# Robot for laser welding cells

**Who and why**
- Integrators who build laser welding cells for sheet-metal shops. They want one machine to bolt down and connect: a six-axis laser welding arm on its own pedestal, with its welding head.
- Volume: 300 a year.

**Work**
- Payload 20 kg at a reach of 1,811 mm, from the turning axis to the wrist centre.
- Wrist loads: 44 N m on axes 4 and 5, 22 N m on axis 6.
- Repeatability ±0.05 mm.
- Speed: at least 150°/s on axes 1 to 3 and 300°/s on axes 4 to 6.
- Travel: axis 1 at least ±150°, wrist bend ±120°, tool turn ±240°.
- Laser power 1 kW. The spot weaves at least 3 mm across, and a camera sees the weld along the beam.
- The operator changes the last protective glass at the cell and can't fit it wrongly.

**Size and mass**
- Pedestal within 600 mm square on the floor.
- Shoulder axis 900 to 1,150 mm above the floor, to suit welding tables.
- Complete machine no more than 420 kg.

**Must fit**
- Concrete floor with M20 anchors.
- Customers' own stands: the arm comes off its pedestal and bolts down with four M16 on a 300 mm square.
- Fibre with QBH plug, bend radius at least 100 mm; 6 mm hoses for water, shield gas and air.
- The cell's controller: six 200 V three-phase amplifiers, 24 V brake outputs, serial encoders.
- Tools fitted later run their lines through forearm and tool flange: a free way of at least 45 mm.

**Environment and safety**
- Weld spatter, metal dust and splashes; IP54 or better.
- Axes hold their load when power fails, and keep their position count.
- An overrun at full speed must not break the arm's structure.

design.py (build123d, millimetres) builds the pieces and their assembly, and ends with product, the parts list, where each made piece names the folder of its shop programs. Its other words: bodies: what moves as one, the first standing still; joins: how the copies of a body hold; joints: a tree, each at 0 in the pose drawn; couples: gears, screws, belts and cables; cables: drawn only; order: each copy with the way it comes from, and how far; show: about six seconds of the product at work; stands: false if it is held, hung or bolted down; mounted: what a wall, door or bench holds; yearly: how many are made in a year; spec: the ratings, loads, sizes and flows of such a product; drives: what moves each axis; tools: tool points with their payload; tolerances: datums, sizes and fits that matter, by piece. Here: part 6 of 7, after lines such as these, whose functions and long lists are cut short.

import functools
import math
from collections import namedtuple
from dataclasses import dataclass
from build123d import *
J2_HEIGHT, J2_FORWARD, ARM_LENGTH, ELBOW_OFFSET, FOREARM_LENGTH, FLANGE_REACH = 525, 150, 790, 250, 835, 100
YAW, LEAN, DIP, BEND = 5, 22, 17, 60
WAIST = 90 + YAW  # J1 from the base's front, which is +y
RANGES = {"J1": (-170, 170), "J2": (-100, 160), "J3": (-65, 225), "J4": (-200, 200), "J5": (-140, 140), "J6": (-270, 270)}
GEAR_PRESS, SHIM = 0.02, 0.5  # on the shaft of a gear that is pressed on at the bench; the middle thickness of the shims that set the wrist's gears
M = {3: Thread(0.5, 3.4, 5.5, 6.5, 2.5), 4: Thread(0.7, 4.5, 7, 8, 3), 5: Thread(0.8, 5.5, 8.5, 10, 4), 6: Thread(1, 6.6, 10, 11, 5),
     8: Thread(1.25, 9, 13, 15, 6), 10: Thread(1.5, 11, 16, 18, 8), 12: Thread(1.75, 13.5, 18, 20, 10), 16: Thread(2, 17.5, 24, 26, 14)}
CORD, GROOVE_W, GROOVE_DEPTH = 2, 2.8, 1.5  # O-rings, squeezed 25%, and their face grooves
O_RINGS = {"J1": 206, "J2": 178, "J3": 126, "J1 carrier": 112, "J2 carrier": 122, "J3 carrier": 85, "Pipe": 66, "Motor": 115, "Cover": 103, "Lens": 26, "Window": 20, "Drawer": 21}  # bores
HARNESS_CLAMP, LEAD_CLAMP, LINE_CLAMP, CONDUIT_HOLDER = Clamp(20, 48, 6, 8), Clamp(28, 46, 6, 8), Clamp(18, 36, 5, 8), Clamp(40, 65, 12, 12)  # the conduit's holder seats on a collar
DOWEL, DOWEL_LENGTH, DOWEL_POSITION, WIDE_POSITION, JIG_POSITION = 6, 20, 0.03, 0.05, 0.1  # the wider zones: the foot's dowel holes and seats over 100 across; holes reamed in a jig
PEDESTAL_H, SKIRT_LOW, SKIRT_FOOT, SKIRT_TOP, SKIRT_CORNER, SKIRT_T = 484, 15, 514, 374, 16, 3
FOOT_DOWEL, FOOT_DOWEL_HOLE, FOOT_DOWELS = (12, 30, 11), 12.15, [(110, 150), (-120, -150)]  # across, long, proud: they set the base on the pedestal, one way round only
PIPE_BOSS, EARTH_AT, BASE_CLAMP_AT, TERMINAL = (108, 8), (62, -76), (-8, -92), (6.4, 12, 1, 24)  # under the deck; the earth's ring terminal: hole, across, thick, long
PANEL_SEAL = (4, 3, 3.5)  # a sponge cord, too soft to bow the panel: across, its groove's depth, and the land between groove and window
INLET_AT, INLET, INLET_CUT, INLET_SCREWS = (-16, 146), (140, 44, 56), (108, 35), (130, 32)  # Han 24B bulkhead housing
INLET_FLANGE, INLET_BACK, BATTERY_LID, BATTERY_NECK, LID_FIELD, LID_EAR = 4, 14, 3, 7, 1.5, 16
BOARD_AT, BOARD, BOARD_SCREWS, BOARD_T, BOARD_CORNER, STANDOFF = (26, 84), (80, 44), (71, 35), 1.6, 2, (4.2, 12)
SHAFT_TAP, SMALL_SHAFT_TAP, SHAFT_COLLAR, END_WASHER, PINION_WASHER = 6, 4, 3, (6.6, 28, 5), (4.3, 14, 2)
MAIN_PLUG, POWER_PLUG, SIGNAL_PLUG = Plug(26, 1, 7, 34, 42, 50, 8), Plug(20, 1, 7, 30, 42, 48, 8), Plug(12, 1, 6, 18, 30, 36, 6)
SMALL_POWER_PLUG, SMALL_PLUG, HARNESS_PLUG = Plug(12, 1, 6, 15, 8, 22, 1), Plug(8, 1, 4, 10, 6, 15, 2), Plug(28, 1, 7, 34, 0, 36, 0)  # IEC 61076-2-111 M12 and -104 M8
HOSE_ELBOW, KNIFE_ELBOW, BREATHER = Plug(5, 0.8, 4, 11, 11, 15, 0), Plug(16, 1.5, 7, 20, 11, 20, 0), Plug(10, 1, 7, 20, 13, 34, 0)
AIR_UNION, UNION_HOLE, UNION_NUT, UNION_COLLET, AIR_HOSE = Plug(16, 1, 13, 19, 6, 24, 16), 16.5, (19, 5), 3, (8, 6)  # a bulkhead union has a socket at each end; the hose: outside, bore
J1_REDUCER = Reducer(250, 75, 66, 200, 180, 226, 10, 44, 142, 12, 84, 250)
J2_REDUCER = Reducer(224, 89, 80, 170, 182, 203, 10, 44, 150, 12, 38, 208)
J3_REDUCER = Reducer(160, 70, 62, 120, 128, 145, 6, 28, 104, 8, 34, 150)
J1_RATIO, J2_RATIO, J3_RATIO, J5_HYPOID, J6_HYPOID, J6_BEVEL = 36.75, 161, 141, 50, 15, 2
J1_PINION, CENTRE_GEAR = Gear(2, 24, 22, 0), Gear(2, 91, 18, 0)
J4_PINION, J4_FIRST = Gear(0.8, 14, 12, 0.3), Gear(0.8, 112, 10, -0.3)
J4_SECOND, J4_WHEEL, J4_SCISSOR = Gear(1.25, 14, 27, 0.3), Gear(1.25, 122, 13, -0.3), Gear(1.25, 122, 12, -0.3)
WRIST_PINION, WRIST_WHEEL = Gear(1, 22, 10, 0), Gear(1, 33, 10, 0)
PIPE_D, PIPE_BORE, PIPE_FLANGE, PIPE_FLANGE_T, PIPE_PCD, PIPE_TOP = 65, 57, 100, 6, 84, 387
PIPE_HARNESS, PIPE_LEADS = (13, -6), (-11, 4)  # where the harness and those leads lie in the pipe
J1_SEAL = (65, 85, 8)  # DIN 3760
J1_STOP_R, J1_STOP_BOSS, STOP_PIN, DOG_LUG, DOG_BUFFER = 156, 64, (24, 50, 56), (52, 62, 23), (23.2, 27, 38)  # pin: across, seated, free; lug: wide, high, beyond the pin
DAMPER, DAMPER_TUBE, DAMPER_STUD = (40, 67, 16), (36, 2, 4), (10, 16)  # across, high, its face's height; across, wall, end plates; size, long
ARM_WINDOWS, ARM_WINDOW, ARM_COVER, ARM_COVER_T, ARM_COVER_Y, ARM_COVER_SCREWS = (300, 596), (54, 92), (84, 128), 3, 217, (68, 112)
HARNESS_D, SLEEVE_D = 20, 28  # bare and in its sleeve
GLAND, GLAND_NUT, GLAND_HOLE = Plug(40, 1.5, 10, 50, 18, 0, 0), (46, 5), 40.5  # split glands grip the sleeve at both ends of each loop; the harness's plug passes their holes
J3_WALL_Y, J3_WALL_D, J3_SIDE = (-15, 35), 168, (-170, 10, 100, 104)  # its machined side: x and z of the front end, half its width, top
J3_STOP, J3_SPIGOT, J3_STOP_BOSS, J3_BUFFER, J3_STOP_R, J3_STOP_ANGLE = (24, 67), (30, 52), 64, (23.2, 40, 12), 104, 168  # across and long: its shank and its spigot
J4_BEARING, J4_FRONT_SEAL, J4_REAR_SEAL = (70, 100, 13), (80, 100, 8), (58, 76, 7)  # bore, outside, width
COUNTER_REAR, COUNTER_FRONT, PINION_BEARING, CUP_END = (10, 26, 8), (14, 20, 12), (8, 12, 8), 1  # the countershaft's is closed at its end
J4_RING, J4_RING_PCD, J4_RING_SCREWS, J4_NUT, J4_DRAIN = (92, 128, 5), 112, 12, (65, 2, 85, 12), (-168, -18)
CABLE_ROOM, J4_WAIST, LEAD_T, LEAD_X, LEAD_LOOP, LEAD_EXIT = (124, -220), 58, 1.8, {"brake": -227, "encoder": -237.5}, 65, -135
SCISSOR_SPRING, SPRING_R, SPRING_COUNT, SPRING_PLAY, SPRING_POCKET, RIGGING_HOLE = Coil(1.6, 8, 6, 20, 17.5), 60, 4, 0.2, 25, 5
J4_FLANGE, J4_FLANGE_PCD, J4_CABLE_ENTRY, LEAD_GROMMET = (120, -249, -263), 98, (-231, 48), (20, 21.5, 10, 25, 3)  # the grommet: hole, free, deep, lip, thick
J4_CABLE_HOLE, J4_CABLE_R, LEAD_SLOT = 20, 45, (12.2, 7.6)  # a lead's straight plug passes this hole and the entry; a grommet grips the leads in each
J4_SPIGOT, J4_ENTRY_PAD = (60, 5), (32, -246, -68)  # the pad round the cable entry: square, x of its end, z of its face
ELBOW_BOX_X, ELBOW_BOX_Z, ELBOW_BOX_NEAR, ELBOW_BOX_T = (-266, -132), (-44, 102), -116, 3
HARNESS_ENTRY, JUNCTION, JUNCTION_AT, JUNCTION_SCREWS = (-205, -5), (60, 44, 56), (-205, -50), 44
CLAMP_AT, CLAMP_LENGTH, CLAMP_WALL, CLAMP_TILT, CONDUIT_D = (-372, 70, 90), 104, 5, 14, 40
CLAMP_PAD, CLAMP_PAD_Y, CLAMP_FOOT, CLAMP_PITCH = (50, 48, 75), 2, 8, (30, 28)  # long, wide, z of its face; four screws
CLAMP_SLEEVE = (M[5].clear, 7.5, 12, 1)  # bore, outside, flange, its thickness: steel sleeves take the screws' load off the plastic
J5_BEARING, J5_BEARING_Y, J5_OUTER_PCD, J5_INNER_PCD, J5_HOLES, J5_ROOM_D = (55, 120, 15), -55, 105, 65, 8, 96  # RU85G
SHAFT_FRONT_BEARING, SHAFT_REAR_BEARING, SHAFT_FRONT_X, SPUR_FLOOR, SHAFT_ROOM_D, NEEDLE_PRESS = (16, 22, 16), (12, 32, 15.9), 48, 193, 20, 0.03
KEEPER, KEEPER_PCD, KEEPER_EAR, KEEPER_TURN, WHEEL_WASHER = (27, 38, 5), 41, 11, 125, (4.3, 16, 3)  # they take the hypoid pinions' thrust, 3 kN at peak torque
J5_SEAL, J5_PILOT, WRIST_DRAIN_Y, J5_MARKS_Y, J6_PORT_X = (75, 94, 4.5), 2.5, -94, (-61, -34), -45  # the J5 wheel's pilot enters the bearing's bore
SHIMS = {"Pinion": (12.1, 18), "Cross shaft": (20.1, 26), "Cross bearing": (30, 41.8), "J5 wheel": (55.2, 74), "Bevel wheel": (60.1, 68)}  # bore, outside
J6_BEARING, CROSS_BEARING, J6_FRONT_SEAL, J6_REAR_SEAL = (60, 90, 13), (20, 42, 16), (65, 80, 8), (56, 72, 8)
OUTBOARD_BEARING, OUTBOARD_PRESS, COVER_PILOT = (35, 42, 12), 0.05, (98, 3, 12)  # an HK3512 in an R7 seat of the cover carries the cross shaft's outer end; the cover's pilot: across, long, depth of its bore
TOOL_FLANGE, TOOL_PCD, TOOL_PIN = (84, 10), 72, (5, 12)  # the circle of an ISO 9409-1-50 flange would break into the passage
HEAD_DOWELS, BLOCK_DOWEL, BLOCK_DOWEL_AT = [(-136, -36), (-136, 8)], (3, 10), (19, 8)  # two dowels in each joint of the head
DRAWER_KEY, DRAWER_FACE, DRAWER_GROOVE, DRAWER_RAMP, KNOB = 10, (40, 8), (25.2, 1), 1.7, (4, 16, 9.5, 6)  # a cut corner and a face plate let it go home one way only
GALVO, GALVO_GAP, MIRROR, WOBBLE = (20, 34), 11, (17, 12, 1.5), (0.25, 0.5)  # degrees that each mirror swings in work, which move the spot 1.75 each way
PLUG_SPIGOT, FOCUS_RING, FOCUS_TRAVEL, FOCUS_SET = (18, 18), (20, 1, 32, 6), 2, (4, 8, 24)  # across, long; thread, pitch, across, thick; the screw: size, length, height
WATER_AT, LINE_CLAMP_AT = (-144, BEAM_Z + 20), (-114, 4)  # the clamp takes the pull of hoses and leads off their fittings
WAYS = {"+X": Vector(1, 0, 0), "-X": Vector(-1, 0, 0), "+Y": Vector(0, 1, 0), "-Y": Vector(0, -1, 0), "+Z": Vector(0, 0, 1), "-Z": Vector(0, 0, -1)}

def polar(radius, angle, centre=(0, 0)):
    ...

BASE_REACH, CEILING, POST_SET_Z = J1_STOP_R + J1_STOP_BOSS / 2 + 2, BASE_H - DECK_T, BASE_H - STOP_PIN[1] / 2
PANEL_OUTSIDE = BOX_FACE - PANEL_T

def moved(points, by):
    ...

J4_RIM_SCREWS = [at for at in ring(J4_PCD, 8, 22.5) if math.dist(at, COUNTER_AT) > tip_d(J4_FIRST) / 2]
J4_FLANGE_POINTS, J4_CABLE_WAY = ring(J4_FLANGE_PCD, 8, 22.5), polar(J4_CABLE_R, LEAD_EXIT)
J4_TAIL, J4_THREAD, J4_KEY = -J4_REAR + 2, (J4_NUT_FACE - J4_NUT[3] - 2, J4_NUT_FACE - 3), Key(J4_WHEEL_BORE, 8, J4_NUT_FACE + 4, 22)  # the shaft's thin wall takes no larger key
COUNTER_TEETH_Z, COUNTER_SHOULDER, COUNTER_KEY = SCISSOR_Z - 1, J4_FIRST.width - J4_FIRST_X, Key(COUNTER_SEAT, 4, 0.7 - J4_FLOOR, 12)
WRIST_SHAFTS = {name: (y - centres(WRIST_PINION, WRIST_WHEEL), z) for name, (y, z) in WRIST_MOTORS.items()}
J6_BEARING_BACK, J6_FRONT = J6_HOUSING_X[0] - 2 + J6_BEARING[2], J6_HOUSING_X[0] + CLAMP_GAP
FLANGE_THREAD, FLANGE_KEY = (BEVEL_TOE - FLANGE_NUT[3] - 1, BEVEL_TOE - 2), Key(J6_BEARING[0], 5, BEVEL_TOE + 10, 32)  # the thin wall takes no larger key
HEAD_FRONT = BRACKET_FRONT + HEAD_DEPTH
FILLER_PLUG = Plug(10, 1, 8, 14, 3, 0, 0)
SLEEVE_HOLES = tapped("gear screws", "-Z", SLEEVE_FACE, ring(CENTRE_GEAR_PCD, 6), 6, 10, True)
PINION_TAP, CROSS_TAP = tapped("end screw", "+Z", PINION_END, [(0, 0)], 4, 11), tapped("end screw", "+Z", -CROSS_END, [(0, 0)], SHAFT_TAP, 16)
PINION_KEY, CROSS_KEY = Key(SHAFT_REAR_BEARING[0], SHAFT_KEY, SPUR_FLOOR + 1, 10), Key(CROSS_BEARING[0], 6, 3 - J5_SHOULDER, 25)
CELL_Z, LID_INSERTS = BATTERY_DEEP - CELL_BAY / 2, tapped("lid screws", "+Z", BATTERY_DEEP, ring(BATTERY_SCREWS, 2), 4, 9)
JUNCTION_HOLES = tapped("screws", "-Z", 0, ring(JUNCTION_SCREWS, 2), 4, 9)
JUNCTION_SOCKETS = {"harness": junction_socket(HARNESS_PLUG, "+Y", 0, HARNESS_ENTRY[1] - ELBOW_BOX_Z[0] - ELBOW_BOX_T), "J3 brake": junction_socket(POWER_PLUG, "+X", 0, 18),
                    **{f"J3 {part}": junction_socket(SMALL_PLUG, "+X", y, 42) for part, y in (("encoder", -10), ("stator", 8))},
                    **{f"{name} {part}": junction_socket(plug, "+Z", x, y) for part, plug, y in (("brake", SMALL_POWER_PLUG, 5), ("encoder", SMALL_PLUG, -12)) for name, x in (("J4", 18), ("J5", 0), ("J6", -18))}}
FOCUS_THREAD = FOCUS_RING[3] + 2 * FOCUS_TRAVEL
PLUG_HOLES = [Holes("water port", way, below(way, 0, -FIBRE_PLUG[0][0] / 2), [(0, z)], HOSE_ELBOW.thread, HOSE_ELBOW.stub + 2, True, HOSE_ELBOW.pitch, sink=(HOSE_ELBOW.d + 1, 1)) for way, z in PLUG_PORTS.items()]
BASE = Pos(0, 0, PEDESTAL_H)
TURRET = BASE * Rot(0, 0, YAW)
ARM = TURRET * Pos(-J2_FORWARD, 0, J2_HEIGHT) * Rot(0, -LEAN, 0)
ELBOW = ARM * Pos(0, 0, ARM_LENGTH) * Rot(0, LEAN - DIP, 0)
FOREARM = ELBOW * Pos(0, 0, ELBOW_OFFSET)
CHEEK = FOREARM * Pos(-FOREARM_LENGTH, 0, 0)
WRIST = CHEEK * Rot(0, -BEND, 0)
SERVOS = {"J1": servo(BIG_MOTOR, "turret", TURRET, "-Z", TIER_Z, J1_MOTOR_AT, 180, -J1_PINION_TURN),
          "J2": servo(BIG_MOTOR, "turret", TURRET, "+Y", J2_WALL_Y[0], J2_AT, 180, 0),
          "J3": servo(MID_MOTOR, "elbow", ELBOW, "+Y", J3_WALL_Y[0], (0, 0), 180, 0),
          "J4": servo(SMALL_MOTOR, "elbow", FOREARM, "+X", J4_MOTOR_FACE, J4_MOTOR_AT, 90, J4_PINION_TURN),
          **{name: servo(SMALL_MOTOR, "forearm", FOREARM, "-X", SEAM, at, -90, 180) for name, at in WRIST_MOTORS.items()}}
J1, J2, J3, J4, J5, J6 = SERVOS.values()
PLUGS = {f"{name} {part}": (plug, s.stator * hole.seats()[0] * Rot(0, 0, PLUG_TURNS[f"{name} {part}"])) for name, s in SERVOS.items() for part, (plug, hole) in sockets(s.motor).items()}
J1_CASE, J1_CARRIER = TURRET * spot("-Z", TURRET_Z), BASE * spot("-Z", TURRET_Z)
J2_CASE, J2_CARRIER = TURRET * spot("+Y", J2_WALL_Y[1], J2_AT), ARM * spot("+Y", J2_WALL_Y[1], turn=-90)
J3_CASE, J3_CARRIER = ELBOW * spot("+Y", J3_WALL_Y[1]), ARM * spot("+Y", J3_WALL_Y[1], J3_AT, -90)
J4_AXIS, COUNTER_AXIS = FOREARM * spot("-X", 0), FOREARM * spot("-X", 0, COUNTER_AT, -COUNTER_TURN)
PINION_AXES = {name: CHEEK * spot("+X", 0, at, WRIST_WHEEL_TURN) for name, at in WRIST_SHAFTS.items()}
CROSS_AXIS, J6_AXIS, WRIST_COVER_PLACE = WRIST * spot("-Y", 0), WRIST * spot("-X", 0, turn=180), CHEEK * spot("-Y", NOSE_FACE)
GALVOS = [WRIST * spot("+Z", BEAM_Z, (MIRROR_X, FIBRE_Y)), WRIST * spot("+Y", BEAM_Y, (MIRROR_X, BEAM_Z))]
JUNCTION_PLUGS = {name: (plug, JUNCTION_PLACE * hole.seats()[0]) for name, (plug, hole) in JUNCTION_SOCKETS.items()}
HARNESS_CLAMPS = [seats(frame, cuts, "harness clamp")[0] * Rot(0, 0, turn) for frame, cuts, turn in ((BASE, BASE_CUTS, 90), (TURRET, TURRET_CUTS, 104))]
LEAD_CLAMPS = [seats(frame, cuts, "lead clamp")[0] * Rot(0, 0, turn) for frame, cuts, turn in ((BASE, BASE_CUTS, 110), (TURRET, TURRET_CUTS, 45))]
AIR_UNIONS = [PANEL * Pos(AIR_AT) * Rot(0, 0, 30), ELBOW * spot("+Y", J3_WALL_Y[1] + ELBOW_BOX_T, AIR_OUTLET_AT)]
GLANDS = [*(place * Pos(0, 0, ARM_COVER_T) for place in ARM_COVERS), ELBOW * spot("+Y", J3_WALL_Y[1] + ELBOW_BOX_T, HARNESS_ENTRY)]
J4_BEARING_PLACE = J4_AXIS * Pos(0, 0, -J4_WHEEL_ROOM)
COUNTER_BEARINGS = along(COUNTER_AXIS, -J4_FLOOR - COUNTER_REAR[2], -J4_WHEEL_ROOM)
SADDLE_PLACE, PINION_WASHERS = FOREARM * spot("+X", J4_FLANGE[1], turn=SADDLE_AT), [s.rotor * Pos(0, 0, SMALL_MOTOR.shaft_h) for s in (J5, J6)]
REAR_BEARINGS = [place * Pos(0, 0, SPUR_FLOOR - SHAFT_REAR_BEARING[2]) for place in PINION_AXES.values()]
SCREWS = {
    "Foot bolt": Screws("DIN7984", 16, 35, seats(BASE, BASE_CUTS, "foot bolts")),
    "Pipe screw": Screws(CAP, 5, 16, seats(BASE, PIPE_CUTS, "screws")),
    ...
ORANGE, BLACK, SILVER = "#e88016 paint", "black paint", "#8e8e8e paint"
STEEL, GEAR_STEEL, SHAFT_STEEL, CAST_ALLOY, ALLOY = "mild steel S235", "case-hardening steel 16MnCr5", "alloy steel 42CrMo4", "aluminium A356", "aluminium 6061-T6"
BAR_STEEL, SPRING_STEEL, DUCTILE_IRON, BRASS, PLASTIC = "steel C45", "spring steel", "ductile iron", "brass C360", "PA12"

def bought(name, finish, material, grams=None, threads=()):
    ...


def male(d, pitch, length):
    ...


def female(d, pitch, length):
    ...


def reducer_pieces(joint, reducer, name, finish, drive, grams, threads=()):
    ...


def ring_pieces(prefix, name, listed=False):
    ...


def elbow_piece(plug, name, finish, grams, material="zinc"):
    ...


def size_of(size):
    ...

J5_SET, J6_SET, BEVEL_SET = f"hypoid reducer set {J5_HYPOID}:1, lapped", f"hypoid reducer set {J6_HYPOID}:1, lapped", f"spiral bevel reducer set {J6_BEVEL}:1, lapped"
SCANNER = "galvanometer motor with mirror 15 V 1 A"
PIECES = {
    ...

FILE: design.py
    **reducer_pieces("J1", J1_REDUCER, f"hollow cycloidal reducer RV-120C class {J1_RATIO}:1", SILVER, "input sleeve", (8500, 9500, 1500), SLEEVE_HOLES.threads),
    **reducer_pieces("J2", J2_REDUCER, f"cycloidal reducer RV-125N class {J2_RATIO}:1", ORANGE, "input gear", (5000, 8900, 600)),
    **reducer_pieces("J3", J3_REDUCER, f"cycloidal reducer RV-42N class {J3_RATIO}:1", ORANGE, "input gear", (2300, 4000, 450)),
    "J5 hypoid pinion": bought(J5_SET, "steel", GEAR_STEEL, threads=PINION_TAP.threads), "J5 hypoid wheel": bought(J5_SET, "steel", GEAR_STEEL),
    "J6 hypoid pinion": bought(J6_SET, "steel", GEAR_STEEL, threads=PINION_TAP.threads), "J6 hypoid wheel": bought(J6_SET, "steel", GEAR_STEEL),
    "Bevel pinion": bought(BEVEL_SET, "steel", GEAR_STEEL, threads=CROSS_TAP.threads), "Bevel wheel": bought(BEVEL_SET, "steel", GEAR_STEEL),
    **ring_pieces("J4 bearing", f"crossed roller bearing RB7013, {size_of(J4_BEARING)}"), **ring_pieces("Countershaft rear", "BEARING 6000", True),
    "Countershaft needle bearing": bought(f"drawn cup needle roller bearing with closed end BK1412, {size_of(COUNTER_FRONT)}", "steel", "bearing steel 100Cr6"),
    "Pinion needle bearing": bought(f"drawn cup needle roller bearing HK0808, {size_of(PINION_BEARING)}", "steel", "bearing steel 100Cr6"),
    "Needle bearing": bought(f"drawn cup needle roller bearing HK1616, {size_of(SHAFT_FRONT_BEARING)}", "steel", "bearing steel 100Cr6"),
    "Outboard needle bearing": bought(f"drawn cup needle roller bearing HK3512, {size_of(OUTBOARD_BEARING)}", "steel", "bearing steel 100Cr6"),
    **ring_pieces("Rear", f"double row angular contact ball bearing 3201, {size_of(SHAFT_REAR_BEARING)}"),
    **ring_pieces("J5 bearing", f"sealed crossed roller bearing RU85G, {size_of(J5_BEARING)}"), **ring_pieces("J6 bearing", f"crossed roller bearing RB6013, {size_of(J6_BEARING)}"),
    **ring_pieces("Cross shaft", f"double row angular contact ball bearing 3004, {size_of(CROSS_BEARING)}"),
    **{name: bought(f"radial shaft seal DIN 3760 {size_of(size)}", finish, "rubber FKM") for name, size, finish in (
        ("J1 seal", J1_SEAL, "black rubber"), ("J4 front seal", J4_FRONT_SEAL, "black rubber"), ("J4 rear seal", J4_REAR_SEAL, "#d06f12 rubber"),
        ("J6 front seal", J6_FRONT_SEAL, "black rubber"), ("J6 rear seal", J6_REAR_SEAL, "black rubber"))},
    **{f"{name} O-ring": {"bought": f"ORING {bore}x{CORD}", "material": "rubber NBR"} for name, bore in O_RINGS.items()},
    "Housing dowel": {"bought": f"ISO2338 {DOWEL}x{DOWEL_LENGTH}"}, "Wrist dowel": {"bought": f"ISO2338 {DOWEL}x{DOWEL_LENGTH}"},
    **{name: {"bought": "ISO2338 {}x{}".format(*size[:2])} for name, size in (("Tool pin", TOOL_PIN), ("Head dowel", TOOL_PIN), ("Block dowel", BLOCK_DOWEL), ("Foot dowel", FOOT_DOWEL))},
    **{f"{name} shim": bought(f"laminated shim ring {size_of((*size, SHIM))}, peeled to suit", "steel", "stainless steel 304") for name, size in SHIMS.items()},
    "V-ring": bought("V-ring V-120A", "#d06f12 rubber", "rubber NBR"), "J5 seal": bought(f"axial shaft seal {size_of(J5_SEAL)}", "black rubber", "rubber FKM"),
    **{f"{name} key": bought(f"parallel key DIN 6885 A {size_of((key.width, min(key.width, 7), key.length))}", "steel", "steel C45")
       for name, key in (("J4", J4_KEY), ("Countershaft", COUNTER_KEY), ("Pinion", PINION_KEY), ("Cross shaft", CROSS_KEY), ("Flange", FLANGE_KEY))},
    "Locknut": bought("self-locking shaft nut KM13 M65 x 2", "steel", "steel", threads=female(*J4_NUT[:2], J4_NUT[3])),
    **{name: bought(f"hardened washer {size_of(size)}", "blackened steel", "steel C45") for name, size in (("End washer", END_WASHER), ("Wheel washer", WHEEL_WASHER), ("Pinion washer", PINION_WASHER))},
    "Slit washer": {"bought": "ISO7089 M5"}, "Slit nut": {"bought": "ISO7040 M5"},
    "Clamp sleeve": bought(f"flanged compression limiter {size_of((*CLAMP_SLEEVE[:2], CLAMP_FOOT))}", "zinc steel", "steel"),
    "Crash damper": bought(f"one-shot crash damper {size_of(DAMPER[:2])}, 1,400 J at 43 kN: steel crush tube, urethane face, M{DAMPER_STUD[0]} stud with thread lock", "blackened steel", "steel",
                           threads=male(DAMPER_STUD[0], M[DAMPER_STUD[0]].pitch, DAMPER_STUD[1])),
    **{name: bought(f"urethane bush {size_of(size)}", "black rubber", "TPU") for name, size in (("Dog buffer", DOG_BUFFER), ("J3 buffer", J3_BUFFER))},
    "Harness gland": elbow_piece(GLAND, f"split cable gland M40 x 1.5 with strain relief for {SLEEVE_D}", "black plastic", 30, "PA6"),
    "Gland nut": bought("split lock nut M40 x 1.5", "black plastic", "PA6", threads=female(*GLAND[:2], GLAND_NUT[1])),
    "Pipe bush": bought(f"cable protection bush for a {PIPE_BORE} bore", "black plastic", "PA6"),
    "Panel seal": bought(f"closed-cell NBR sponge cord {PANEL_SEAL[0]}, 620 long", "black rubber", "rubber NBR", 2),
    "Lead grommet": bought("split sealing insert 20 for flat cables", "black rubber", "rubber NBR"),
    **{name: bought(f"{kind} {clamp.bore} on an M{clamp.stud} stud with thread lock", finish, "steel", threads=male(clamp.stud, M[clamp.stud].pitch, clamp.engaged))
       for name, kind, clamp, finish in (("Harness clamp", "rubber-lined clamp", HARNESS_CLAMP, "zinc steel"), ("Lead clamp", "rubber-lined clamp", LEAD_CLAMP, "zinc steel"),
                                         ("Line clamp", "rubber-lined clamp", LINE_CLAMP, "zinc steel"), ("Conduit holder", "two-part conduit clamp with a ribbed liner", CONDUIT_HOLDER, "blackened steel"))},
    "Drawer knob": bought("knurled thumb screw DIN 464 M4x6 with thread lock", "aluminium", "stainless steel 303", threads=male(KNOB[0], M[KNOB[0]].pitch, KNOB[3])),
    "Filler plug": elbow_piece(FILLER_PLUG, "screw plug DIN 908 M10 x 1 with seal", ORANGE, 10, "steel"),
    "Inlet": bought("Han 24B modular bulkhead connector 250 V: 6 poles of 70 A, 3 of 40 A, 12 of 10 A, 25 signal poles and earth", "black plastic", "aluminium A380", 450),
    "Earth terminal": bought("ring terminal M6 for 6 mm2", "zinc steel", "copper"),
    "Air union": elbow_piece(AIR_UNION, "push-in bulkhead union 8 mm to 8 mm, M16 x 1", "black plastic", 30, BRASS),
    "Union nut": bought("thin nut M16 x 1", "zinc steel", "steel", threads=female(*AIR_UNION[:2], UNION_NUT[1])),
    "Breather": elbow_piece(BREATHER, "angled gear case breather M10 x 1", "white plastic", 25, "acetal (POM)"),
    "Hose elbow": elbow_piece(HOSE_ELBOW, "push-in elbow 6 mm M5", "chrome", 8, BRASS), "Knife elbow": elbow_piece(KNIFE_ELBOW, "push-in elbow 6 mm M16 x 1.5", "chrome", 35, BRASS),
    "Main power plug": elbow_piece(MAIN_PLUG, "keyed angle plug M26 600 V 60 A, motor and brake", "chrome", 220), "Main signal plug": elbow_piece(SIGNAL_PLUG, "keyed angle plug M12 8 pins", "chrome", 40),
    "Elbow power plug": elbow_piece(POWER_PLUG, "keyed angle plug M20 600 V 30 A", ORANGE, 150), "Elbow signal plug": elbow_piece(SIGNAL_PLUG, "keyed angle plug M12 8 pins, painted", ORANGE, 40),
    "Small plug": elbow_piece(SMALL_PLUG, "keyed angle plug M8 8 pins", "black plastic", 6, "PBT-GF30"), "Signal lead plug": elbow_piece(SMALL_PLUG, "keyed straight plug M8 8 pins", "black plastic", 6, "PBT-GF30"),
    **{name: elbow_piece(SMALL_POWER_PLUG, f"keyed {form} plug M12, M-coded, 630 V 8 A, five poles and earth", "black plastic", 18, "PBT-GF30") for name, form in (("Small power plug", "angle"), ("Power lead plug", "straight"))},
    "J3 lead plug": elbow_piece(POWER_PLUG, "keyed straight plug M20 600 V 30 A", "black plastic", 70),
    "Harness plug": elbow_piece(HARNESS_PLUG, "keyed hybrid plug M28 250 V: 3 poles of 30 A, 12 of 10 A, signal poles and earth", "black plastic", 110),
    "Battery holder": bought("battery holder 4 x AA, 6 V, with leads and brass inserts", "black plastic", "ABS", threads=LID_INSERTS.threads), "Battery lid": bought("lid for a holder of 4 x AA", "black plastic", "ABS"),
    "Cell": {"bought": "CELL AA"}, "Stand-off": {"bought": f"STANDOFF M3x{STANDOFF[1]}"},
    "Junction": bought("distribution block with keyed sockets, 250 V: 3 poles of 30 A, 12 of 10 A, signal poles and earth", "black plastic", "PA6", 200,
                       [thread for hole in (JUNCTION_HOLES, *(hole for _, hole in JUNCTION_SOCKETS.values())) for thread in hole.threads]),
    "Collimating lens": bought("quartz lens 30 mm f 60", "clear", "glass"), "Focusing lens": bought("quartz lens 30 mm f 200", "clear", "glass"), "Window": bought("quartz window 24 x 2", "clear", "glass"),
    "Galvanometer": bought(SCANNER, "aluminium", "steel", 45), "First mirror": bought(SCANNER, "chrome", "steel", 8), "Second mirror": bought(SCANNER, "chrome", "steel", 8),
    "Camera": bought("coaxial camera 12 V 2 W on its viewing arm", "aluminium", ALLOY, 280),
    "Fibre plug": bought("water-cooled QBH fibre plug 1 kW with receiver", "chrome", "stainless steel 304", 220, [*male(*FOCUS_RING[:2], FOCUS_THREAD), *(thread for hole in PLUG_HOLES for thread in hole.threads)]),
    "Focus ring": bought("shaft nut KM4 M20 x 1", "steel", "steel", threads=female(*FOCUS_RING[:2], FOCUS_RING[3])),
}

COUNTS = {**{name: len(s.places) for name, s in SCREWS.items()}, "Block dowel": 6, "Signal lead plug": 5, **dict.fromkeys(("Rib", "Cell", "Stand-off", "Clamp sleeve", "Slit washer"), 4),
          "Hose elbow": 5, "Scissor spring": SPRING_COUNT, **dict.fromkeys(("Motor O-ring", "Power lead plug"), 3),
          **dict.fromkeys(("Skirt", "Arm cover", "Housing dowel", "Wrist dowel", "Foot dowel", "Head dowel", "Keeper", "Window", "Galvanometer", "Main power plug", "Main signal plug", "Elbow signal plug",
                           "Harness clamp", "Needle bearing", "Rear outer ring", "Lens O-ring", "Cross shaft shim", "Crash damper", "Slit nut"), 2)}


def copies(text):
    """The copies in a list of names; a name without a number stands for all its copies."""
    names = [name.strip() for name in text.split(",")]
    return [copy for name in names for copy in ([f"{name}-{k + 1}" for k in range(COUNTS.get(name, 1))] if name in PIECES else [name])]


def motor_parts(prefix, k, rotor=False):
    return ", ".join(f"{prefix} {part}-{k}" for part in ("stator", "brake", "encoder", "rotor")[:3 + rotor])


def point(frame, at=(0, 0, 0)):
    return [round(v, 3) for v in (frame * Pos(*at)).position]


def heading(frame, way="+Z"):
    way = WAYS[way] if isinstance(way, str) else Vector(way).normalized()
    return [round(v, 6) for v in (frame * Pos(way)).position - frame.position]


BODIES = {
    "base": "Base",
    "turret": f"""Turret, J1 case, J1 case screw, J1 O-ring, J1 seal, Stop pin-2, Dog buffer, Dog screw, Crash damper, Turret grease plug, Harness clamp-2, Lead clamp-2,
        {motor_parts("Main", 1)}, {motor_parts("Main", 2)}, Motor O-ring-1, Motor O-ring-2,
        Main power plug, Main signal plug, J1 motor screw, J2 motor screw, Cable cover, Cable cover screw, J2 O-ring, J2 case, J2 case screw""",
    "J1 input": "J1 input sleeve, Centre gear, Centre gear screw with thread lock",
    "J1 rotor": "Main rotor-1, J1 pinion, End washer-1, End screw with thread lock-1",
    "J2 rotor": "Main rotor-2, J2 input gear, Input gear screw with thread lock-1",
    "arm": """Lower arm, J2 carrier, J2 carrier screw, J2 carrier O-ring, Grease plug, J2 stop, J2 stop screw, Conduit holder, Arm cover, Arm cover screw, J3 carrier, J3 carrier screw, J3 carrier O-ring,
        Harness gland-1, Harness gland-2, Gland nut-1, Gland nut-2, Earth terminal-2, Earth screw-2""",
    "elbow": f"""Elbow casing, J3 case, J3 case screw, J3 O-ring, Motor O-ring-3, {motor_parts("Elbow", 1)}, Elbow power plug, Elbow signal plug, J3 motor screw, Elbow box, Box screw, Junction, Junction screw,
        Harness gland-3, Gland nut-3, Harness plug, J3 lead plug, Power lead plug, Signal lead plug, J3 stop, J3 buffer, J3 stop screw, J3 grease plug,
        Air union-2, Union nut-2, J4 rear seal, J4 housing, Housing dowel, Rim screw, Lobe screw, Breather, J4 grease plug, Lead grommet-1, J4 front seal, J4 bearing outer ring, Bearing ring, Ring screw with thread lock,
        Countershaft rear outer ring, Countershaft needle bearing, Pinion needle bearing, {motor_parts("Small", 1)}, Small plug-1, Small power plug-1, J4 motor screw""",
    "J3 rotor": "Elbow rotor, J3 input gear, Input gear screw with thread lock-2",
    "countershaft": "Countershaft, Countershaft key, J4 first wheel, Countershaft rear inner ring",
    "J4 rotor": "Small rotor-1, J4 pinion, J4 pinion screw with thread lock",
    "forearm": f"""Forearm, J4 shaft, J4 flange screw, J4 key, J4 wheel, J4 scissor wheel, Scissor spring, Locknut, V-ring, Centre pipe, J4 bearing inner ring, Forearm cover, Side cover screw,
        Lead grommet-2, Lead saddle, Saddle screw with thread lock, Conduit clamp, Slit screw, Slit washer, Slit nut, Clamp sleeve, Clamp screw, Motor plate, Wrist dowel,
        {motor_parts("Small", 2)}, {motor_parts("Small", 3)}, Small plug-2, Small plug-3, Small power plug-2, Small power plug-3, Wrist motor screw, Wrist body, Wrist screw, Lug screw, Needle bearing, Rear outer ring,
        Keeper, Keeper screw with thread lock, J5 bearing outer ring, J5 bearing screw, Cover O-ring, Wrist cover, Outboard needle bearing, Wrist cover screw, Filler plug, Wrist grease plug-1""",
    **{f"J{k + 4} rotor": f"Small rotor-{k + 1}, Wrist pinion-{k}, Pinion washer-{k}, Wrist pinion screw with thread lock-{k}" for k in (1, 2)},
    **{f"J{k + 4} shaft": f"J{k + 4} hypoid pinion, Pinion shim-{k}, Rear inner ring-{k}, Pinion key-{k}, Wrist wheel-{k}, Wheel washer-{k}, Wheel screw with thread lock-{k}" for k in (1, 2)},
    "wrist": """J6 housing, J5 bearing inner ring, J5 hypoid wheel, J5 wheel screw with thread lock, Cross shaft outer ring, J6 rear seal, J6 bearing outer ring, Seal plate, J6 front seal, Seal plate screw,
        J5 seal, J5 wheel shim, Cross bearing shim, Wrist grease plug-2, Wrist grease plug-3""",
    "cross shaft": "Bevel pinion, Cross shaft inner ring, Cross shaft shim, Cross shaft key, J6 hypoid wheel, End washer-2, End screw with thread lock-2",
    "head": """Tool flange, Bevel wheel, Bevel wheel shim, Flange key, Flange nut, J6 bearing inner ring, Tool pin, Head bracket, Tool screw with thread lock, Head body, Head screw, Collimating lens, Collimator, Collimator screw, Fibre plug,
        Focus ring, Focus set screw, Line clamp, Galvanometer, Galvanometer set screw, Camera, Camera screw, Focusing lens, Focus block, Window block, Block screw, Window drawer, Drawer set screw, Window, Lens O-ring, Window O-ring,
        Jet frame, Gas sleeve, Frame screw, Air knife, Knife screw, Hose elbow, Knife elbow, Nozzle, Head dowel, Block dowel, Drawer O-ring, Drawer knob""",
    "first mirror": "First mirror", "second mirror": "Second mirror",
}


def joined(how, *pairs):
    return [[a, b, how] for first, second in pairs for a in copies(first) for b in copies(second)]


JOINS = [
    *joined("weld", ("Column", "Floor plate, Top plate"), ("Rib", "Floor plate, Column, Top plate"), ("Skirt", "Floor plate, Top plate"), ("Skirt-1", "Skirt-2")),
    *joined("press", ("Stand-off", "Connector panel"), ("J1 seal", "Turret"), ("J4 rear seal", "Elbow casing"), ("J4 front seal", "J4 housing"), ("J6 rear seal", "J6 housing"), ("J6 front seal", "Seal plate"),
            ("Housing dowel", "J4 housing"), ("Wrist dowel", "Wrist body"), ("Tool pin", "Tool flange"), ("J4 bearing inner ring", "J4 shaft"),
            ("Countershaft rear inner ring", "Countershaft"), ("Countershaft needle bearing", "J4 housing"), ("Pinion needle bearing", "Elbow casing"),
            ("Needle bearing", "Wrist body"), ("Outboard needle bearing", "Wrist cover"), ("Rear inner ring-1", "J5 hypoid pinion"), ("Rear inner ring-2", "J6 hypoid pinion"),
            ("Cross shaft inner ring", "Bevel pinion"), ("J6 bearing inner ring", "Tool flange"), ("Gas sleeve", "Jet frame"), ("Dog buffer", "Stop pin-2"), ("Lead grommet-1", "J4 housing"), ("Lead grommet-2", "J4 shaft"),
            ("Foot dowel", "Top plate"), ("Pipe bush", "Cable pipe"), ("J3 buffer", "J3 stop"), ("V-ring", "J4 shaft"), ("J5 seal", "J6 housing"),
            ("J4 first wheel", "Countershaft"), ("Head dowel", "Head body"),
            *((f"Block dowel-{2 * k + 1}, Block dowel-{2 * k + 2}", block) for k, block in enumerate(("Head body", "Focus block", "Window block")))),
    *joined("glue", ("Centre pipe", "Forearm"), ("Panel seal", "Base")),
]

POSE = {"J1": WAIST, "J2": LEAN, "J3": LEAN - DIP, "J4": 0, "J5": BEND, "J6": 0}


def hinge(name, on, moves, frame, way="+Z", **more):
    travel = {"range": [end - POSE[name] for end in RANGES[name]]} if name in RANGES else {}
    return {"name": name, "type": "hinge", "on": on, "moves": moves, "at": point(frame), "axis": heading(frame, way), **travel, **more}


JOINTS = [
    hinge("J1", "base", "turret", J1_CASE, "-Z"), hinge("J2", "turret", "arm", J2_CASE * Pos(0, 0, J2_REDUCER.case / 2), "-Z"), hinge("J3", "arm", "elbow", J3_CASE * Pos(0, 0, J3_REDUCER.case / 2)),
    hinge("J4", "elbow", "forearm", J4_BEARING_PLACE * Pos(0, 0, J4_BEARING[2] / 2)), hinge("J5", "forearm", "wrist", CROSS_AXIS * Pos(0, 0, -J5_BEARING_Y)), hinge("J6", "wrist", "head", J6_AXIS * Pos(0, 0, -J6_BEARING_BACK)),
    *(hinge(f"{name} rotor", s.body, f"{name} rotor", s.rotor, "-Z" if name == "J1" else "+Z") for name, s in SERVOS.items()),
    hinge("J1 input", "turret", "J1 input", J1_CASE, "-Z"), hinge("countershaft", "elbow", "countershaft", COUNTER_BEARINGS[1]),
    *(hinge(f"{name} shaft", "forearm", f"{name} shaft", place) for name, place in zip(WRIST_SHAFTS, REAR_BEARINGS)),
    hinge("cross shaft", "wrist", "cross shaft", CROSS_AXIS * Pos(0, 0, -J5_BEARING_Y)),
    *(hinge(name, "head", name, place * Pos(0, 0, GALVO_GAP), range=[-swing, swing]) for name, place, swing in zip(("first mirror", "second mirror"), GALVOS, WOBBLE)),
]


def couple(follows, drive, ratio, between, unit=False):
    return {"follows": follows, "drive": drive, "ratio": ratio, "between": copies(between), **({"unit": True} if unit else {})}


COUPLES = [
    couple("J1 input", "J1", -J1_RATIO, "J1 input sleeve, J1 carrier", True), couple("J1 rotor", "J1 input", -CENTRE_GEAR.teeth / J1_PINION.teeth, "J1 pinion, Centre gear"),
    couple("J2 rotor", "J2", -J2_RATIO, "J2 input gear, J2 carrier", True), couple("J3 rotor", "J3", -J3_RATIO, "J3 input gear, J3 carrier", True),
    couple("countershaft", "J4", -J4_WHEEL.teeth / J4_SECOND.teeth, "Countershaft, J4 wheel"), couple("J4 rotor", "countershaft", J4_FIRST.teeth / J4_PINION.teeth, "J4 pinion, J4 first wheel"),
    couple("J5 shaft", "J5", J5_HYPOID, "J5 hypoid pinion, J5 hypoid wheel", True), couple("cross shaft", "J6", -J6_BEVEL, "Bevel pinion, Bevel wheel", True),
    couple("J6 shaft", "cross shaft", J6_HYPOID, "J6 hypoid pinion, J6 hypoid wheel", True),
    *(couple(f"J{k + 4} rotor", f"J{k + 4} shaft", WRIST_WHEEL.teeth / WRIST_PINION.teeth, f"Wrist pinion-{k}, Wrist wheel-{k}") for k in (1, 2)),
]


def drive(joint, motor, k, rated, peak, speed, **more):
    return {"joint": joint, "by": [f"{motor} stator-{k}", f"{motor} rotor-{k}"], "rated": rated, "peak": peak, "speed": speed, "brake": True, **more}


# J1's main bearing allows 2,940 N m of tilt in starts and stops, and twice that in an emergency; the planned moves leave J2 2,700 N m, and its peak for the latter.
# Rated and peak are the reducers' for J1 to J3; for the wrist, rated is the motor's less the gears' losses, and peak the amplifier's limit.
DRIVES = [drive("J1", "Main", 1, 980, 2450, 195), drive("J2", "Main", 2, 1225, 3060, 175), drive("J3", "Elbow", 1, 410, 1020, 180),
          drive("J4", "Small", 1, 75, 150, 360), drive("J5", "Small", 2, 60, 130, 360), drive("J6", "Small", 3, 38, 80, 550, **{"with": "J5"}),
          *({"joint": f"{name.lower()} mirror", "by": [f"Galvanometer-{k}", f"{name} mirror-1"], "rated": 0.006, "peak": 0.02, "speed": 3000} for k, name in ((1, "First"), (2, "Second")))]


def put(names, frame=None, way="+Z", travel=0, **more):
    """A step of the order; what is put first has no way in."""
    return {"put": copies(names), **({"from": heading(frame, way), "travel": travel} if frame else {}), **more}


def move(frame, way, length):
    return [round(length * v, 3) for v in heading(frame, way)]


def screw_in(name, k=None):
    s = SCREWS[name]
    return put(f"{name}-{k}" if k else name, s.places[(k or 1) - 1], "+Z", s.length + 10)


def plug_in(copy, socket):
    return put(copy, PLUGS[socket][1], "+Z", 30)


def group(name, frame, way, travel, *work):
    """Builds a unit aside, and brings it in."""
    return [{"group": name, "steps": list(work)}, put(f"@{name}", frame, way, travel)]


def both_rings(prefix, k=1):
    return f"{prefix} outer ring-{k}, {prefix} inner ring-{k}"


def small_drive(k, travel):
    s, n = (J4, J5, J6)[k - 1], k - 1
    pinion = [put(f"Wrist pinion-{n}", s.stator, "+Z", 50), put(f"Pinion washer-{n}", s.stator, "+Z", 10), screw_in("Wrist pinion screw with thread lock", n)] if n else \
             [put("J4 pinion", s.stator, "+Z", 50), screw_in("J4 pinion screw with thread lock")]
    return group(f"J{k + 3} drive", s.stator, "-Z", travel, put(motor_parts("Small", k, True)), *pinion)


def fit_gland(k):
    return [put(f"Harness gland-{k}", GLANDS[k - 1], "+Z", 15), put(f"Gland nut-{k}", GLANDS[k - 1], "-Z", 10)]


def fit_union(k):
    return [put(f"Air union-{k}", AIR_UNIONS[k - 1], "+Z", 20), put(f"Union nut-{k}", AIR_UNIONS[k - 1], "-Z", 15)]


def pinion_shaft(k):
    name = f"J{k + 4}"
    return [put(f"Needle bearing-{k}", CHEEK, "+X", 160),
            *group(f"{name} pinion shaft", CHEEK, "+X", 210, put(f"{name} hypoid pinion"), put(f"Pinion shim-{k}", CHEEK, "+X", 35), put(both_rings("Rear", k), CHEEK, "+X", 30), put(f"Pinion key-{k}", PINION_AXES[name], "+X", 10)),
            put(f"Keeper-{k}", CHEEK, "+X", 30), *(screw_in("Keeper screw with thread lock", n) for n in (2 * k - 1, 2 * k)),
            put(f"Wrist wheel-{k}", CHEEK, "+X", 30), put(f"Wheel washer-{k}", CHEEK, "+X", 20), screw_in("Wheel screw with thread lock", k)]

PEDESTAL_STEPS = [put("Floor plate"), put("Column", BASE, "+Z", 20), put("Rib", BASE, "+Z", 450), put("Top plate", BASE, "+Z", 20), put("Skirt-1", BASE, (1, -1, 0), 400), put("Skirt-2", BASE, (-1, 1, 0), 400),
                  put("Foot dowel", BASE, "+Z", 25)]
BASE_STEPS = group(
    "base", BASE, "+Z", 20, put("Base"), put("Earth terminal-1", BASE, "-Z", 210), screw_in("Earth screw", 1), put("Harness clamp-1, Lead clamp-1", BASE, "-Z", 220), screw_in("Drain plug"),
    put("Pipe O-ring", BASE, "+Z", 20), put("Cable pipe", BASE, "+Z", 30), screw_in("Pipe screw"), put("J1 carrier O-ring", BASE, "+Z", 170), put("Stop pin-1", BASE, "+Z", 55), screw_in("Post set screw"),
    *group("turret", BASE, "+Z", 180, put("Turret"), put("J1 seal", BASE, "-Z", 90), put("J1 O-ring", BASE, "-Z", 10),
           *group("J1 reducer", BASE, "-Z", 50, put("J1 case, J1 carrier, J1 input sleeve"), put("Centre gear", BASE, "+Z", 20), screw_in("Centre gear screw with thread lock")),
           screw_in("J1 case screw"), *group("dog", BASE, "-Z", 130, put("Stop pin-2"), put("Dog buffer", BASE, "-Z", 50)), screw_in("Dog screw"),
           put("Crash damper-1", BASE, "+Z", 25), put("Crash damper-2", TURRET, "-X", 60),
           *(screw_in("Turret grease plug", k) for k in (1, 2, 3)), put("Harness clamp-2", BASE, "+Z", 20)),
    screw_in("J1 carrier screw"), put("Pipe bush", BASE, "+Z", 30))
PANEL_STEPS = [
    put("Panel seal", BASE, "-Y", 10),
    *group("panel", BASE, "-Y", 40, put("Connector panel"), put("Stand-off", BASE, "-Y", 15), put("Battery board", BASE, "+Y", 10), screw_in("Board screw"), *fit_union(1),
           put("Inlet", BASE, "-Y", 20), screw_in("Inlet screw"), put("Battery holder", BASE, "-Y", 60), screw_in("Holder screw"), put("Cell", BASE, "-Y", 60), put("Battery lid", BASE, "-Y", 50), screw_in("Battery screw")),
    screw_in("Panel screw")]
SHOULDER_STEPS = [
    put("J2 O-ring", TURRET, "+Y", 150), put("J2 case, J2 carrier, J2 input gear", TURRET, "+Y", 180), screw_in("J2 case screw"),
    put("Motor O-ring-2", TURRET, "-Y", 20), put(motor_parts("Main", 2, True), TURRET, "-Y", 220), screw_in("J2 motor screw"), screw_in("Input gear screw with thread lock", 1), plug_in("Main power plug-2", "J2 brake"), plug_in("Main signal plug-2", "J2 encoder"),
    put("Lead clamp-2", path=[move(TURRET, "+Z", 12), move(TURRET, "+X", 20), move(TURRET, "+Z", 220)]),
    put("Motor O-ring-1", BASE, "+Z", 20), *group("J1 drive", BASE, "+Z", 330, put(motor_parts("Main", 1, True)), put("J1 pinion", BASE, "-Z", 50), put("End washer-1", BASE, "-Z", 25), screw_in("End screw with thread lock", 1)),
    screw_in("J1 motor screw"), plug_in("Main power plug-1", "J1 brake"), plug_in("Main signal plug-1", "J1 encoder"), put("Cable cover", BASE, "+Z", 260), screw_in("Cable cover screw"),
    *group("lower arm", ARM, "+Y", 80, put("Lower arm"), screw_in("Grease plug"), put("J2 stop", ARM, "-Y", 20), screw_in("J2 stop screw"),
           put("Conduit holder", ARM, "-X", 20), put("Earth terminal-2", ARM, "+Y", 10), screw_in("Earth screw", 2), put("J2 carrier O-ring", ARM, "-Y", 20), put("J3 carrier O-ring", ARM, "-Y", 20)), screw_in("J2 carrier screw")]
WRIST_STEPS = group(
    "wrist", FOREARM, "-X", 130, put("Wrist body"), screw_in("Wrist grease plug", 1), put(both_rings("J5 bearing"), CHEEK, "+Y", 110), screw_in("J5 bearing screw"),
    *group("J6 unit", CHEEK, "+Y", 110, put("J6 housing"), put("J6 rear seal", WRIST, "+X", 15), put("J5 seal", WRIST, "-Y", 25), screw_in("Wrist grease plug", 2), screw_in("Wrist grease plug", 3),
           *group("J6 cartridge", WRIST, "-X", 125, put("Tool flange"), put("Tool pin", WRIST, "-X", 10), *group("seal plate", WRIST, "+X", 135, put("Seal plate"), put("J6 front seal", WRIST, "-X", 15)),
                  put(both_rings("J6 bearing"), WRIST, "+X", 125), put("Bevel wheel shim", WRIST, "+X", 110), put("Flange key", J6_AXIS, "+X", 10), put("Bevel wheel", WRIST, "+X", 110), put("Flange nut", WRIST, "+X", 60)),
           screw_in("Seal plate screw"), *group("cross shaft", WRIST, "-Y", 45, put("Bevel pinion"), put("Cross shaft shim-1", WRIST, "-Y", 55), put(both_rings("Cross shaft"), WRIST, "-Y", 55),
                                               put("Cross shaft shim-2", WRIST, "-Y", 40), put("Cross shaft key", CROSS_AXIS, "+X", 10))),
    put("J5 wheel shim, Cross bearing shim", CHEEK, "-Y", 50), put("J5 hypoid wheel", CHEEK, "-Y", 50), screw_in("J5 wheel screw with thread lock"), *pinion_shaft(1), *pinion_shaft(2),
    put("J6 hypoid wheel", CHEEK, "-Y", 50), put("End washer-2", CHEEK, "-Y", 15), screw_in("End screw with thread lock", 2),
    put("Cover O-ring", CHEEK, "-Y", 15), *group("wrist cover", CHEEK, "-Y", 25, put("Wrist cover"), put("Outboard needle bearing", CHEEK, "+Y", 25)),
    screw_in("Wrist cover screw"), put("Filler plug", CHEEK, "-Y", 20),
    put("Wrist dowel", CHEEK, "+X", 10), put("Motor plate", CHEEK, "+X", 20), *small_drive(2, 40), *small_drive(3, 140), screw_in("Wrist motor screw"))
FOREARM_STEPS = group(
    "forearm", FOREARM, "-X", 80, put("Forearm"), put("Centre pipe", FOREARM, "+X", 360), put("J4 shaft", FOREARM, "+X", 10), screw_in("J4 flange screw"), put("V-ring", FOREARM, "+X", 150),
    put("Lead grommet-2", path=[move(FOREARM, "+X", 14), move(FOREARM, (0, *J4_CABLE_WAY), 40)]), put("Lead saddle", SADDLE_PLACE, "+X", 40), screw_in("Saddle screw with thread lock"),
    *group("J4 housing", FOREARM, "+X", 140, put("J4 housing"), put("J4 front seal", FOREARM, "-X", 35), put("Housing dowel", FOREARM, "+X", 15), put("Breather", FOREARM, "-Y", 15),
           screw_in("J4 grease plug"), put("Lead grommet-1", FOREARM, "-Z", 15), put("Countershaft needle bearing", FOREARM, "+X", 50)),
    put(both_rings("J4 bearing"), FOREARM, "+X", 85), put("Bearing ring", FOREARM, "+X", 70), screw_in("Ring screw with thread lock"),
    put("J4 key", path=[move(FOREARM, "+Y", 5), move(FOREARM, "+X", 70)]), put("J4 wheel", FOREARM, "+X", 70), put("Scissor spring", FOREARM, "+X", 50), put("J4 scissor wheel", FOREARM, "+X", 50),
    put("Locknut", FOREARM, "+X", 45),
    *group("countershaft", FOREARM, "+X", 85, put("Countershaft"), put("Countershaft key", COUNTER_AXIS, "+X", 10), put("J4 first wheel", FOREARM, "+X", 25), put(both_rings("Countershaft rear"), FOREARM, "+X", 10)))
UPPER_ARM_STEPS = group(
    "upper arm", ARM, "-Y", 130, put("Elbow casing"), screw_in("J3 grease plug"), put("J4 rear seal", ELBOW, "+X", 15), put("Pinion needle bearing", ELBOW, "-X", 40),
    put("J3 O-ring", ELBOW, "+Y", 10), put("J3 case, J3 carrier, J3 input gear", ELBOW, "+Y", 50), screw_in("J3 case screw"),
    put("Motor O-ring-3", ELBOW, "-Y", 60), put(motor_parts("Elbow", 1, True), ELBOW, "-Y", 100), screw_in("J3 motor screw"), screw_in("Input gear screw with thread lock", 2),
    plug_in("Elbow power plug", "J3 brake"), plug_in("Elbow signal plug-1", "J3 encoder"), plug_in("Elbow signal plug-2", "J3 stator"),
    *FOREARM_STEPS, *(put(f"Rim screw-{k + 1}", path=[move(FOREARM, "-X", 65), move(FOREARM, (0, *at), 120)]) for k, at in enumerate(J4_RIM_SCREWS)),
    screw_in("Lobe screw"), *small_drive(1, 70), screw_in("J4 motor screw"), plug_in("Small power plug-1", "J4 brake"), plug_in("Small plug-1", "J4 encoder"),
    *group("elbow box", ELBOW, "-Z", 160, put("Elbow box"), put("Junction", ELBOW, "+Z", 150), screw_in("Junction screw"), *fit_gland(3),
           *fit_union(2), put("Harness plug", ELBOW, "+Y", 10),
           put("J3 lead plug, Signal lead plug-1, Signal lead plug-2", ELBOW, "+X", 10), put("Power lead plug, Signal lead plug-3, Signal lead plug-4, Signal lead plug-5", ELBOW, "+Z", 10)),
    screw_in("Box screw"), *group("J3 stop", ELBOW, "+Y", 60, put("J3 stop"), put("J3 buffer", ELBOW, "+Y", 15)), screw_in("J3 stop screw"))
COVER_STEPS = [
    screw_in("Wrist screw"), screw_in("Lug screw"), put("Small plug-2, Small plug-3, Small power plug-2, Small power plug-3", FOREARM, "-Y", 30), put("Forearm cover", FOREARM, "-Y", 20), screw_in("Side cover screw"),
    *group("conduit clamp", FOREARM, "+Z", 60, put("Conduit clamp"), put("Slit washer-1, Slit washer-2", FOREARM, "+Y", 10), screw_in("Slit screw"), put("Slit washer-3, Slit washer-4", FOREARM, "-Y", 12), put("Slit nut", FOREARM, "-Y", 12)),
    put("Clamp sleeve", FOREARM, "+Z", 20), screw_in("Clamp screw"),
    *(step for k in (1, 2) for step in group(f"arm cover {k}", ARM, "+Y", 15, put(f"Arm cover-{k}"), *fit_gland(k))), screw_in("Arm cover screw")]
HEAD_STEPS = [
    *group("head", WRIST, "-X", 260, put("Head body"), put("Collimating lens", WRIST, "+X", 15), put("Lens O-ring-1", WRIST, "+X", 10), put("Collimator", WRIST, "+X", 10), screw_in("Collimator screw"),
           put("Galvanometer-1, First mirror", WRIST, "+Z", 45), put("Galvanometer-2, Second mirror", WRIST, "+Y", 40), screw_in("Galvanometer set screw", 1), screw_in("Galvanometer set screw", 2),
           put("Hose elbow-1", WRIST, "-Y", 10), put("Hose elbow-2", WRIST, "+Y", 30), put("Line clamp", WRIST, "+Z", 15), put("Camera", WRIST, "-Y", 10), screw_in("Camera screw"),
           put("Block dowel-1, Block dowel-2", WRIST, "-X", 10), put("Head dowel", WRIST, "-Z", 10),
           *group("focus block", WRIST, "-X", 10, put("Focus block"), put("Window-2", WRIST, "+X", 15), put("Window O-ring", WRIST, "+X", 15), put("Focusing lens", WRIST, "+X", 10), put("Lens O-ring-2", WRIST, "+X", 10)),
           put("Block dowel-3, Block dowel-4", WRIST, "-X", 10), put("Window block", WRIST, "-X", 10), screw_in("Block screw"), put("Block dowel-5, Block dowel-6", WRIST, "-X", 10),
           *group("jet frame", WRIST, "-X", 10, put("Jet frame"), put("Gas sleeve", WRIST, "+X", 95)), screw_in("Frame screw"), put("Air knife", WRIST, "-Z", 20), screw_in("Knife screw"),
           *group("drawer", WRIST, "+Z", 65, put("Window drawer"), put("Drawer knob", WRIST, "+Z", 10), put("Window-1", WRIST, "+X", 5), put("Drawer O-ring", WRIST, "+X", 5)), screw_in("Drawer set screw"),
           put("Hose elbow-3", WRIST, "+Z", 50), put("Knife elbow", WRIST, "-Z", 10), put("Nozzle", WRIST, "-X", 15), put("Head bracket", WRIST, "-Z", 20), screw_in("Head screw")),
    screw_in("Tool screw with thread lock"),
    *group("fibre plug", WRIST, "+X", 30, put("Fibre plug"), put("Focus ring", WRIST, "-X", 30), put("Hose elbow-4", WRIST, "+Z", 10), put("Hose elbow-5", WRIST, "-Y", 10)), screw_in("Focus set screw")]
ORDER = [*PEDESTAL_STEPS, *BASE_STEPS, screw_in("Foot bolt"), *SHOULDER_STEPS, *UPPER_ARM_STEPS, screw_in("J3 carrier screw"), *WRIST_STEPS, *COVER_STEPS, *PANEL_STEPS, *HEAD_STEPS]

FRAMES = {"base": BASE, "turret": TURRET, "arm": ARM, "elbow": ELBOW, "forearm": FOREARM, "head": WRIST}


def route(body, *stations):
    """Points of a cable in a link's frame, each with its direction there."""
    return [[body, point(FRAMES[body], at), heading(FRAMES[body], way)] for at, way in stations]


def into(body, plug, place):
    """The end of a cable in an elbow."""
    return [[body, point(place, (plug.reach, 0, plug.height)), heading(place, "-X")]]


def to_plug(socket):
    return into(SERVOS[socket[:2]].body, *PLUGS[socket])


def cable(d, finish, *stretches):
    return {"d": d, "finish": finish, "through": [station for stretch in stretches for station in stretch]}


INLET_BACK_Y, BOARD_PLUGS_Y, PIPE_MOUTH = PANEL_OUTSIDE + INLET_BACK, PANEL_OUTSIDE + STANDOFF[1] + BOARD_T + 7, CEILING - PIPE_BOSS[1]


def from_inlet(x, z):
    return route("base", ((INLET_AT[0] + x, INLET_BACK_Y, INLET_AT[1] + z), "+Y"))


def held_by(body, clamp, place, way, y=0, z=0):
    """A cable's way through the ring of a clamp."""
    return [[body, point(place, (0, y, clamp.height + z)), heading(place, way)]]


def in_union(body, place, way):
    """The hose's end in a union's inner socket."""
    return [[body, point(place, (0, 0, -AIR_UNION.stub - UNION_COLLET)), heading(place, way)]]


def to_terminal(body, place):
    return [[body, point(place, (TERMINAL[3], 0, 3.2)), heading(place, "-X")]]


# Between their clamps and the pipe, the harness and the J1 and J2 leads each lie in a slack turn inside the base. With 1 m between the clamps, J1 twists them 170 degrees a metre
HARNESS_LOOP = [((40, -16, 154), (10, 5, -2)), ((90, 82, 60), (-5, 8, -7)), ((-34, 116, 24), (-12, -5, 1)), ((-90, 38, 32), (-1, -14, 4)), ((-66, -20, 68), (7, -5, 7))]
LEADS_LOOP = [((-106, 30, 158), (0, 14, 1)), ((-6, 116, 166), (8, -1, 0)), ((68, 98, 112), (4, -4, -15)), ((24, 50, 30), (-9, -7, -2)), ((-38, 6, 70), (-4, -3, 11))]


def beside(stations, left, down):
    """The stations of one lead of a bundle, so far from its middle."""
    sides = [Vector(0, 0, 1).cross(Vector(way)).normalized() for _, way in stations]
    return [(tuple(Vector(at) + side * left + side.cross(Vector(way).normalized()) * down), way) for (at, way), side in zip(stations, sides)]


def turret_lead(d, socket, held, *stations):
    """From the inlet through a clamp, round the base and up the pipe, beside the harness, then through the turret's clamp and out between the two motors."""
    x, y = PIPE_LEADS[0] - held[0], PIPE_LEADS[1] + held[1]
    return cable(d, "black rubber", from_inlet(-41 - held[0], 5 - held[1]), held_by("base", LEAD_CLAMP, LEAD_CLAMPS[0], "-X", *held),
                 route("base", *beside([*LEADS_LOOP, ((*PIPE_LEADS, PIPE_MOUTH), (-2, 1, 60))], *held), ((x, y, PIPE_TOP), "+Z")), held_by("turret", LEAD_CLAMP, LEAD_CLAMPS[1], "-X", *held), route("turret", *stations), to_plug(socket))


def from_junction(socket):
    plug, place = JUNCTION_PLUGS[socket]
    return [["elbow", point(place, (0, 0, plug.reach)), heading(place)]]


def into_junction(socket):
    plug, place = JUNCTION_PLUGS[socket]
    return [["elbow", point(place, (0, 0, plug.reach)), heading(place, "-Z")]]


def junction_lead(d, socket, *stations):
    return cable(d, "black rubber", from_junction(socket), route("elbow", *stations), to_plug(socket))


def wrist_lead(socket, k, *stations):
    """From the junction into the J4 housing, round its bore and back round the shaft, through the flange and down the forearm.
    The bend between bore and shaft rolls 65 degrees each way as J4 turns 200."""
    x, layer, stacked = LEAD_X[socket[3:]], socket.startswith("J6"), (1.5 - k) * LEAD_T
    lift = (layer + 0.5) * LEAD_T + 0.1
    outer, inner, entry, way = CABLE_ROOM[0] / 2 - lift, J4_WAIST / 2 + lift, (J4_CABLE_ENTRY[0], J4_CABLE_ENTRY[1] + stacked), polar(J4_CABLE_R + stacked, LEAD_EXIT)
    on = lambda r, angle, turn, rise=0: ((x, *moved([polar(r, angle)], (0, rise))[0]), (0, *polar(1, angle + turn)))
    bend = math.hypot((outer + inner) / 2, (outer - inner) / 2), LEAD_LOOP + math.degrees(math.atan2(outer - inner, outer + inner))
    fixed = [*(on(outer, angle, 90, ELBOW_OFFSET) for angle in (0, LEAD_LOOP / 2, LEAD_LOOP)), on(*bend, 180 + LEAD_LOOP - bend[1], ELBOW_OFFSET)]
    return cable(LEAD_T, "black rubber", from_junction(socket), route("elbow", ((*entry, ELBOW_OFFSET + J4_ENTRY_PAD[2] - 4), "+Z"), ((*entry, ELBOW_OFFSET - 44), "+Z"), *fixed),
                 route("forearm", *(on(inner, angle, -90) for angle in (LEAD_LOOP, LEAD_LOOP / 2, 0, -LEAD_LOOP / 2, -LEAD_LOOP)), ((J4_FLANGE[1] - 1, *way), "-X"), ((-290, *way), "-X"),
                       ((-440, -76, 2 * stacked), (-5, -1, 0)), *stations), to_plug(socket))


# The fibre's loop keeps a radius of 100. It and the bows of the other lines give slack for J5's range and half a turn of J6 each way; with this head the controller bars more
CONDUIT_END, CONDUIT_MOUTH, BOW_AT, BOW_ANGLE = (-858, 0, 134), (-3, 0, -1), (0, 150), 45
LINE_BOW = [(50, 60, 70), (26, 150, 70), (-24, 195, 0), (-70, 150, -90), (-70, 90, -90)]  # x, how far out, and the heading in degrees from -x


def bow(side):
    """The stations of a bow that lies so far aside."""
    return [((x, *polar(side, BOW_ANGLE - 90, polar(out, BOW_ANGLE, BOW_AT))), (-math.cos(math.radians(turn)), *polar(math.sin(math.radians(turn)), BOW_ANGLE))) for x, out, turn in LINE_BOW]


def clamped(y, z):
    """A line's station in the head's clamp."""
    return (LINE_CLAMP_AT[0], LINE_CLAMP_AT[1] + y, HEAD_FRONT + LINE_CLAMP.height + z), "-X"


def out_of(place):
    """The start of a hose in one of the head's elbows."""
    return [["head", point(place, (HOSE_ELBOW.reach, 0, HOSE_ELBOW.height)), heading(place, "+X")]]


def head_line(d, finish, y, z, *stations, end=()):
    """A line that leaves the conduit for the head."""
    return cable(d, finish, route("forearm", ((CONDUIT_END[0] - z / 3, y, CONDUIT_END[2] + z), CONDUIT_MOUTH)), route("head", *stations), end)


# Rails, through the inlet from the cabinet, whose two-channel stop circuit cuts motor power and laser and lets the brakes close:
#   200 V three-phase from six amplifiers, each with its own overcurrent trip: J1 and J2 18 A (54 A peak) on 70 A poles, 4 mm2 cores and 60 A plugs;
#   J3 7 A (21 A) on 40 A poles, 1.5 mm2 and 30 A plugs; J4 to J6 2.6 A (8 A) each on 10 A poles, 0.5 mm2 and 8 A plugs.
#   Earth: a 6 mm2 wire from the inlet to its own screw in the base, one from the harness to the lower arm, and a core in each power lead to the motor's frame, which earths the link that carries it.
#   Panel, covers and box lie on bare metal under their screws; the head is earthed through the screens of its leads.
#   24 V 3 A from the brake outputs: in each motor's power lead; J3's brake has a lead of its own.
#   5 V 2 A with serial data for the six encoders; 6 V 1 mA from the cells, over the battery board, keeps their counts.
#   J1 and J2 are wired straight from the inlet, J3 to J6 through the harness and the junction; the harness also holds the user's air line.
# The conduit brings the fibre (1 kW), water, gas and air, 15 V 1 A for each galvanometer from its driver, and 12 V 0.2 A for the camera.
# It is clamped on the lower arm and on the forearm, with a bow of 1.3 m between for J3 and J4. The 2.4 m from the arm to its end on the floor give J1 the 2.1 that it asks; the saddle at that end and the run on to the cabinet are left out
FLOOR_LOOP = [((-180, 340, CONDUIT_D / 2 - PEDESTAL_H), (-4, 7, 0)), *(((*polar(150, angle, (-430, 475)), CONDUIT_D / 2 - PEDESTAL_H), (*polar(1, angle + 90), 0)) for angle in range(30, 211, 45)), ((-510, 312, CONDUIT_D / 2 - PEDESTAL_H), (4, -7, 0)), ((-449, 207, 70 - PEDESTAL_H), (4, -7, 8))]
SLEEVE_START, GLAND_FACE = ((-44, 188, 320), (1, 3, 0)), ARM_COVER_Y + ARM_COVER_T + GLAND.height
# The sleeve has 915 mm between the arm's gland and the box's. They come closest at J3's forward end, where it bends on 103 mm, 3.7 diameters
ELBOW_LOOP = [((-118, 438, 626), (-5, 7, 9)), ((-108, 468, 768), (5, -3, 9)), ((-44, 372, 832), (2, -12, 1))]
CABLES = [
    cable(HARNESS_D, "black rubber",
          from_inlet(8, 6), held_by("base", HARNESS_CLAMP, HARNESS_CLAMPS[0], "-X"), route("base", *HARNESS_LOOP, ((*PIPE_HARNESS, PIPE_MOUTH), "+Z"), ((*PIPE_HARNESS, PIPE_TOP - 12), "+Z")),
          held_by("turret", HARNESS_CLAMP, HARNESS_CLAMPS[1], "+X"), route("turret", ((-40, 112, 384), (-1, 2, -12)), SLEEVE_START)),
    cable(SLEEVE_D, "black rubber",
          route("turret", SLEEVE_START, ((14, 278, 312), (4, 8, -1)), ((-30, 395, 322), (-8, 3, 2)), ((-200, 375, 450), (-3, -2, 7))),
          route("arm", ((-30, 340, 190), (1.5, -0.5, 8)), ((0, GLAND_FACE, ARM_WINDOWS[0]), "-Y"), ((0, ARM_COVER_Y - 2, ARM_WINDOWS[0]), "-Y"), ((0, 129, 386), "+Z"), ((0, 129, 510), "+Z"),
                ((0, ARM_COVER_Y - 2, ARM_WINDOWS[1]), "+Y"), ((0, GLAND_FACE, ARM_WINDOWS[1]), "+Y"))),
    cable(SLEEVE_D, "#e88016 rubber",
          route("arm", ((0, GLAND_FACE, ARM_WINDOWS[1]), "+Y"), *ELBOW_LOOP),
          route("elbow", ((-162, 174, 22), (-6, -10, -5)), ((HARNESS_ENTRY[0], J3_WALL_Y[1] + ELBOW_BOX_T + GLAND.height, HARNESS_ENTRY[1]), "-Y")), into_junction("harness")),
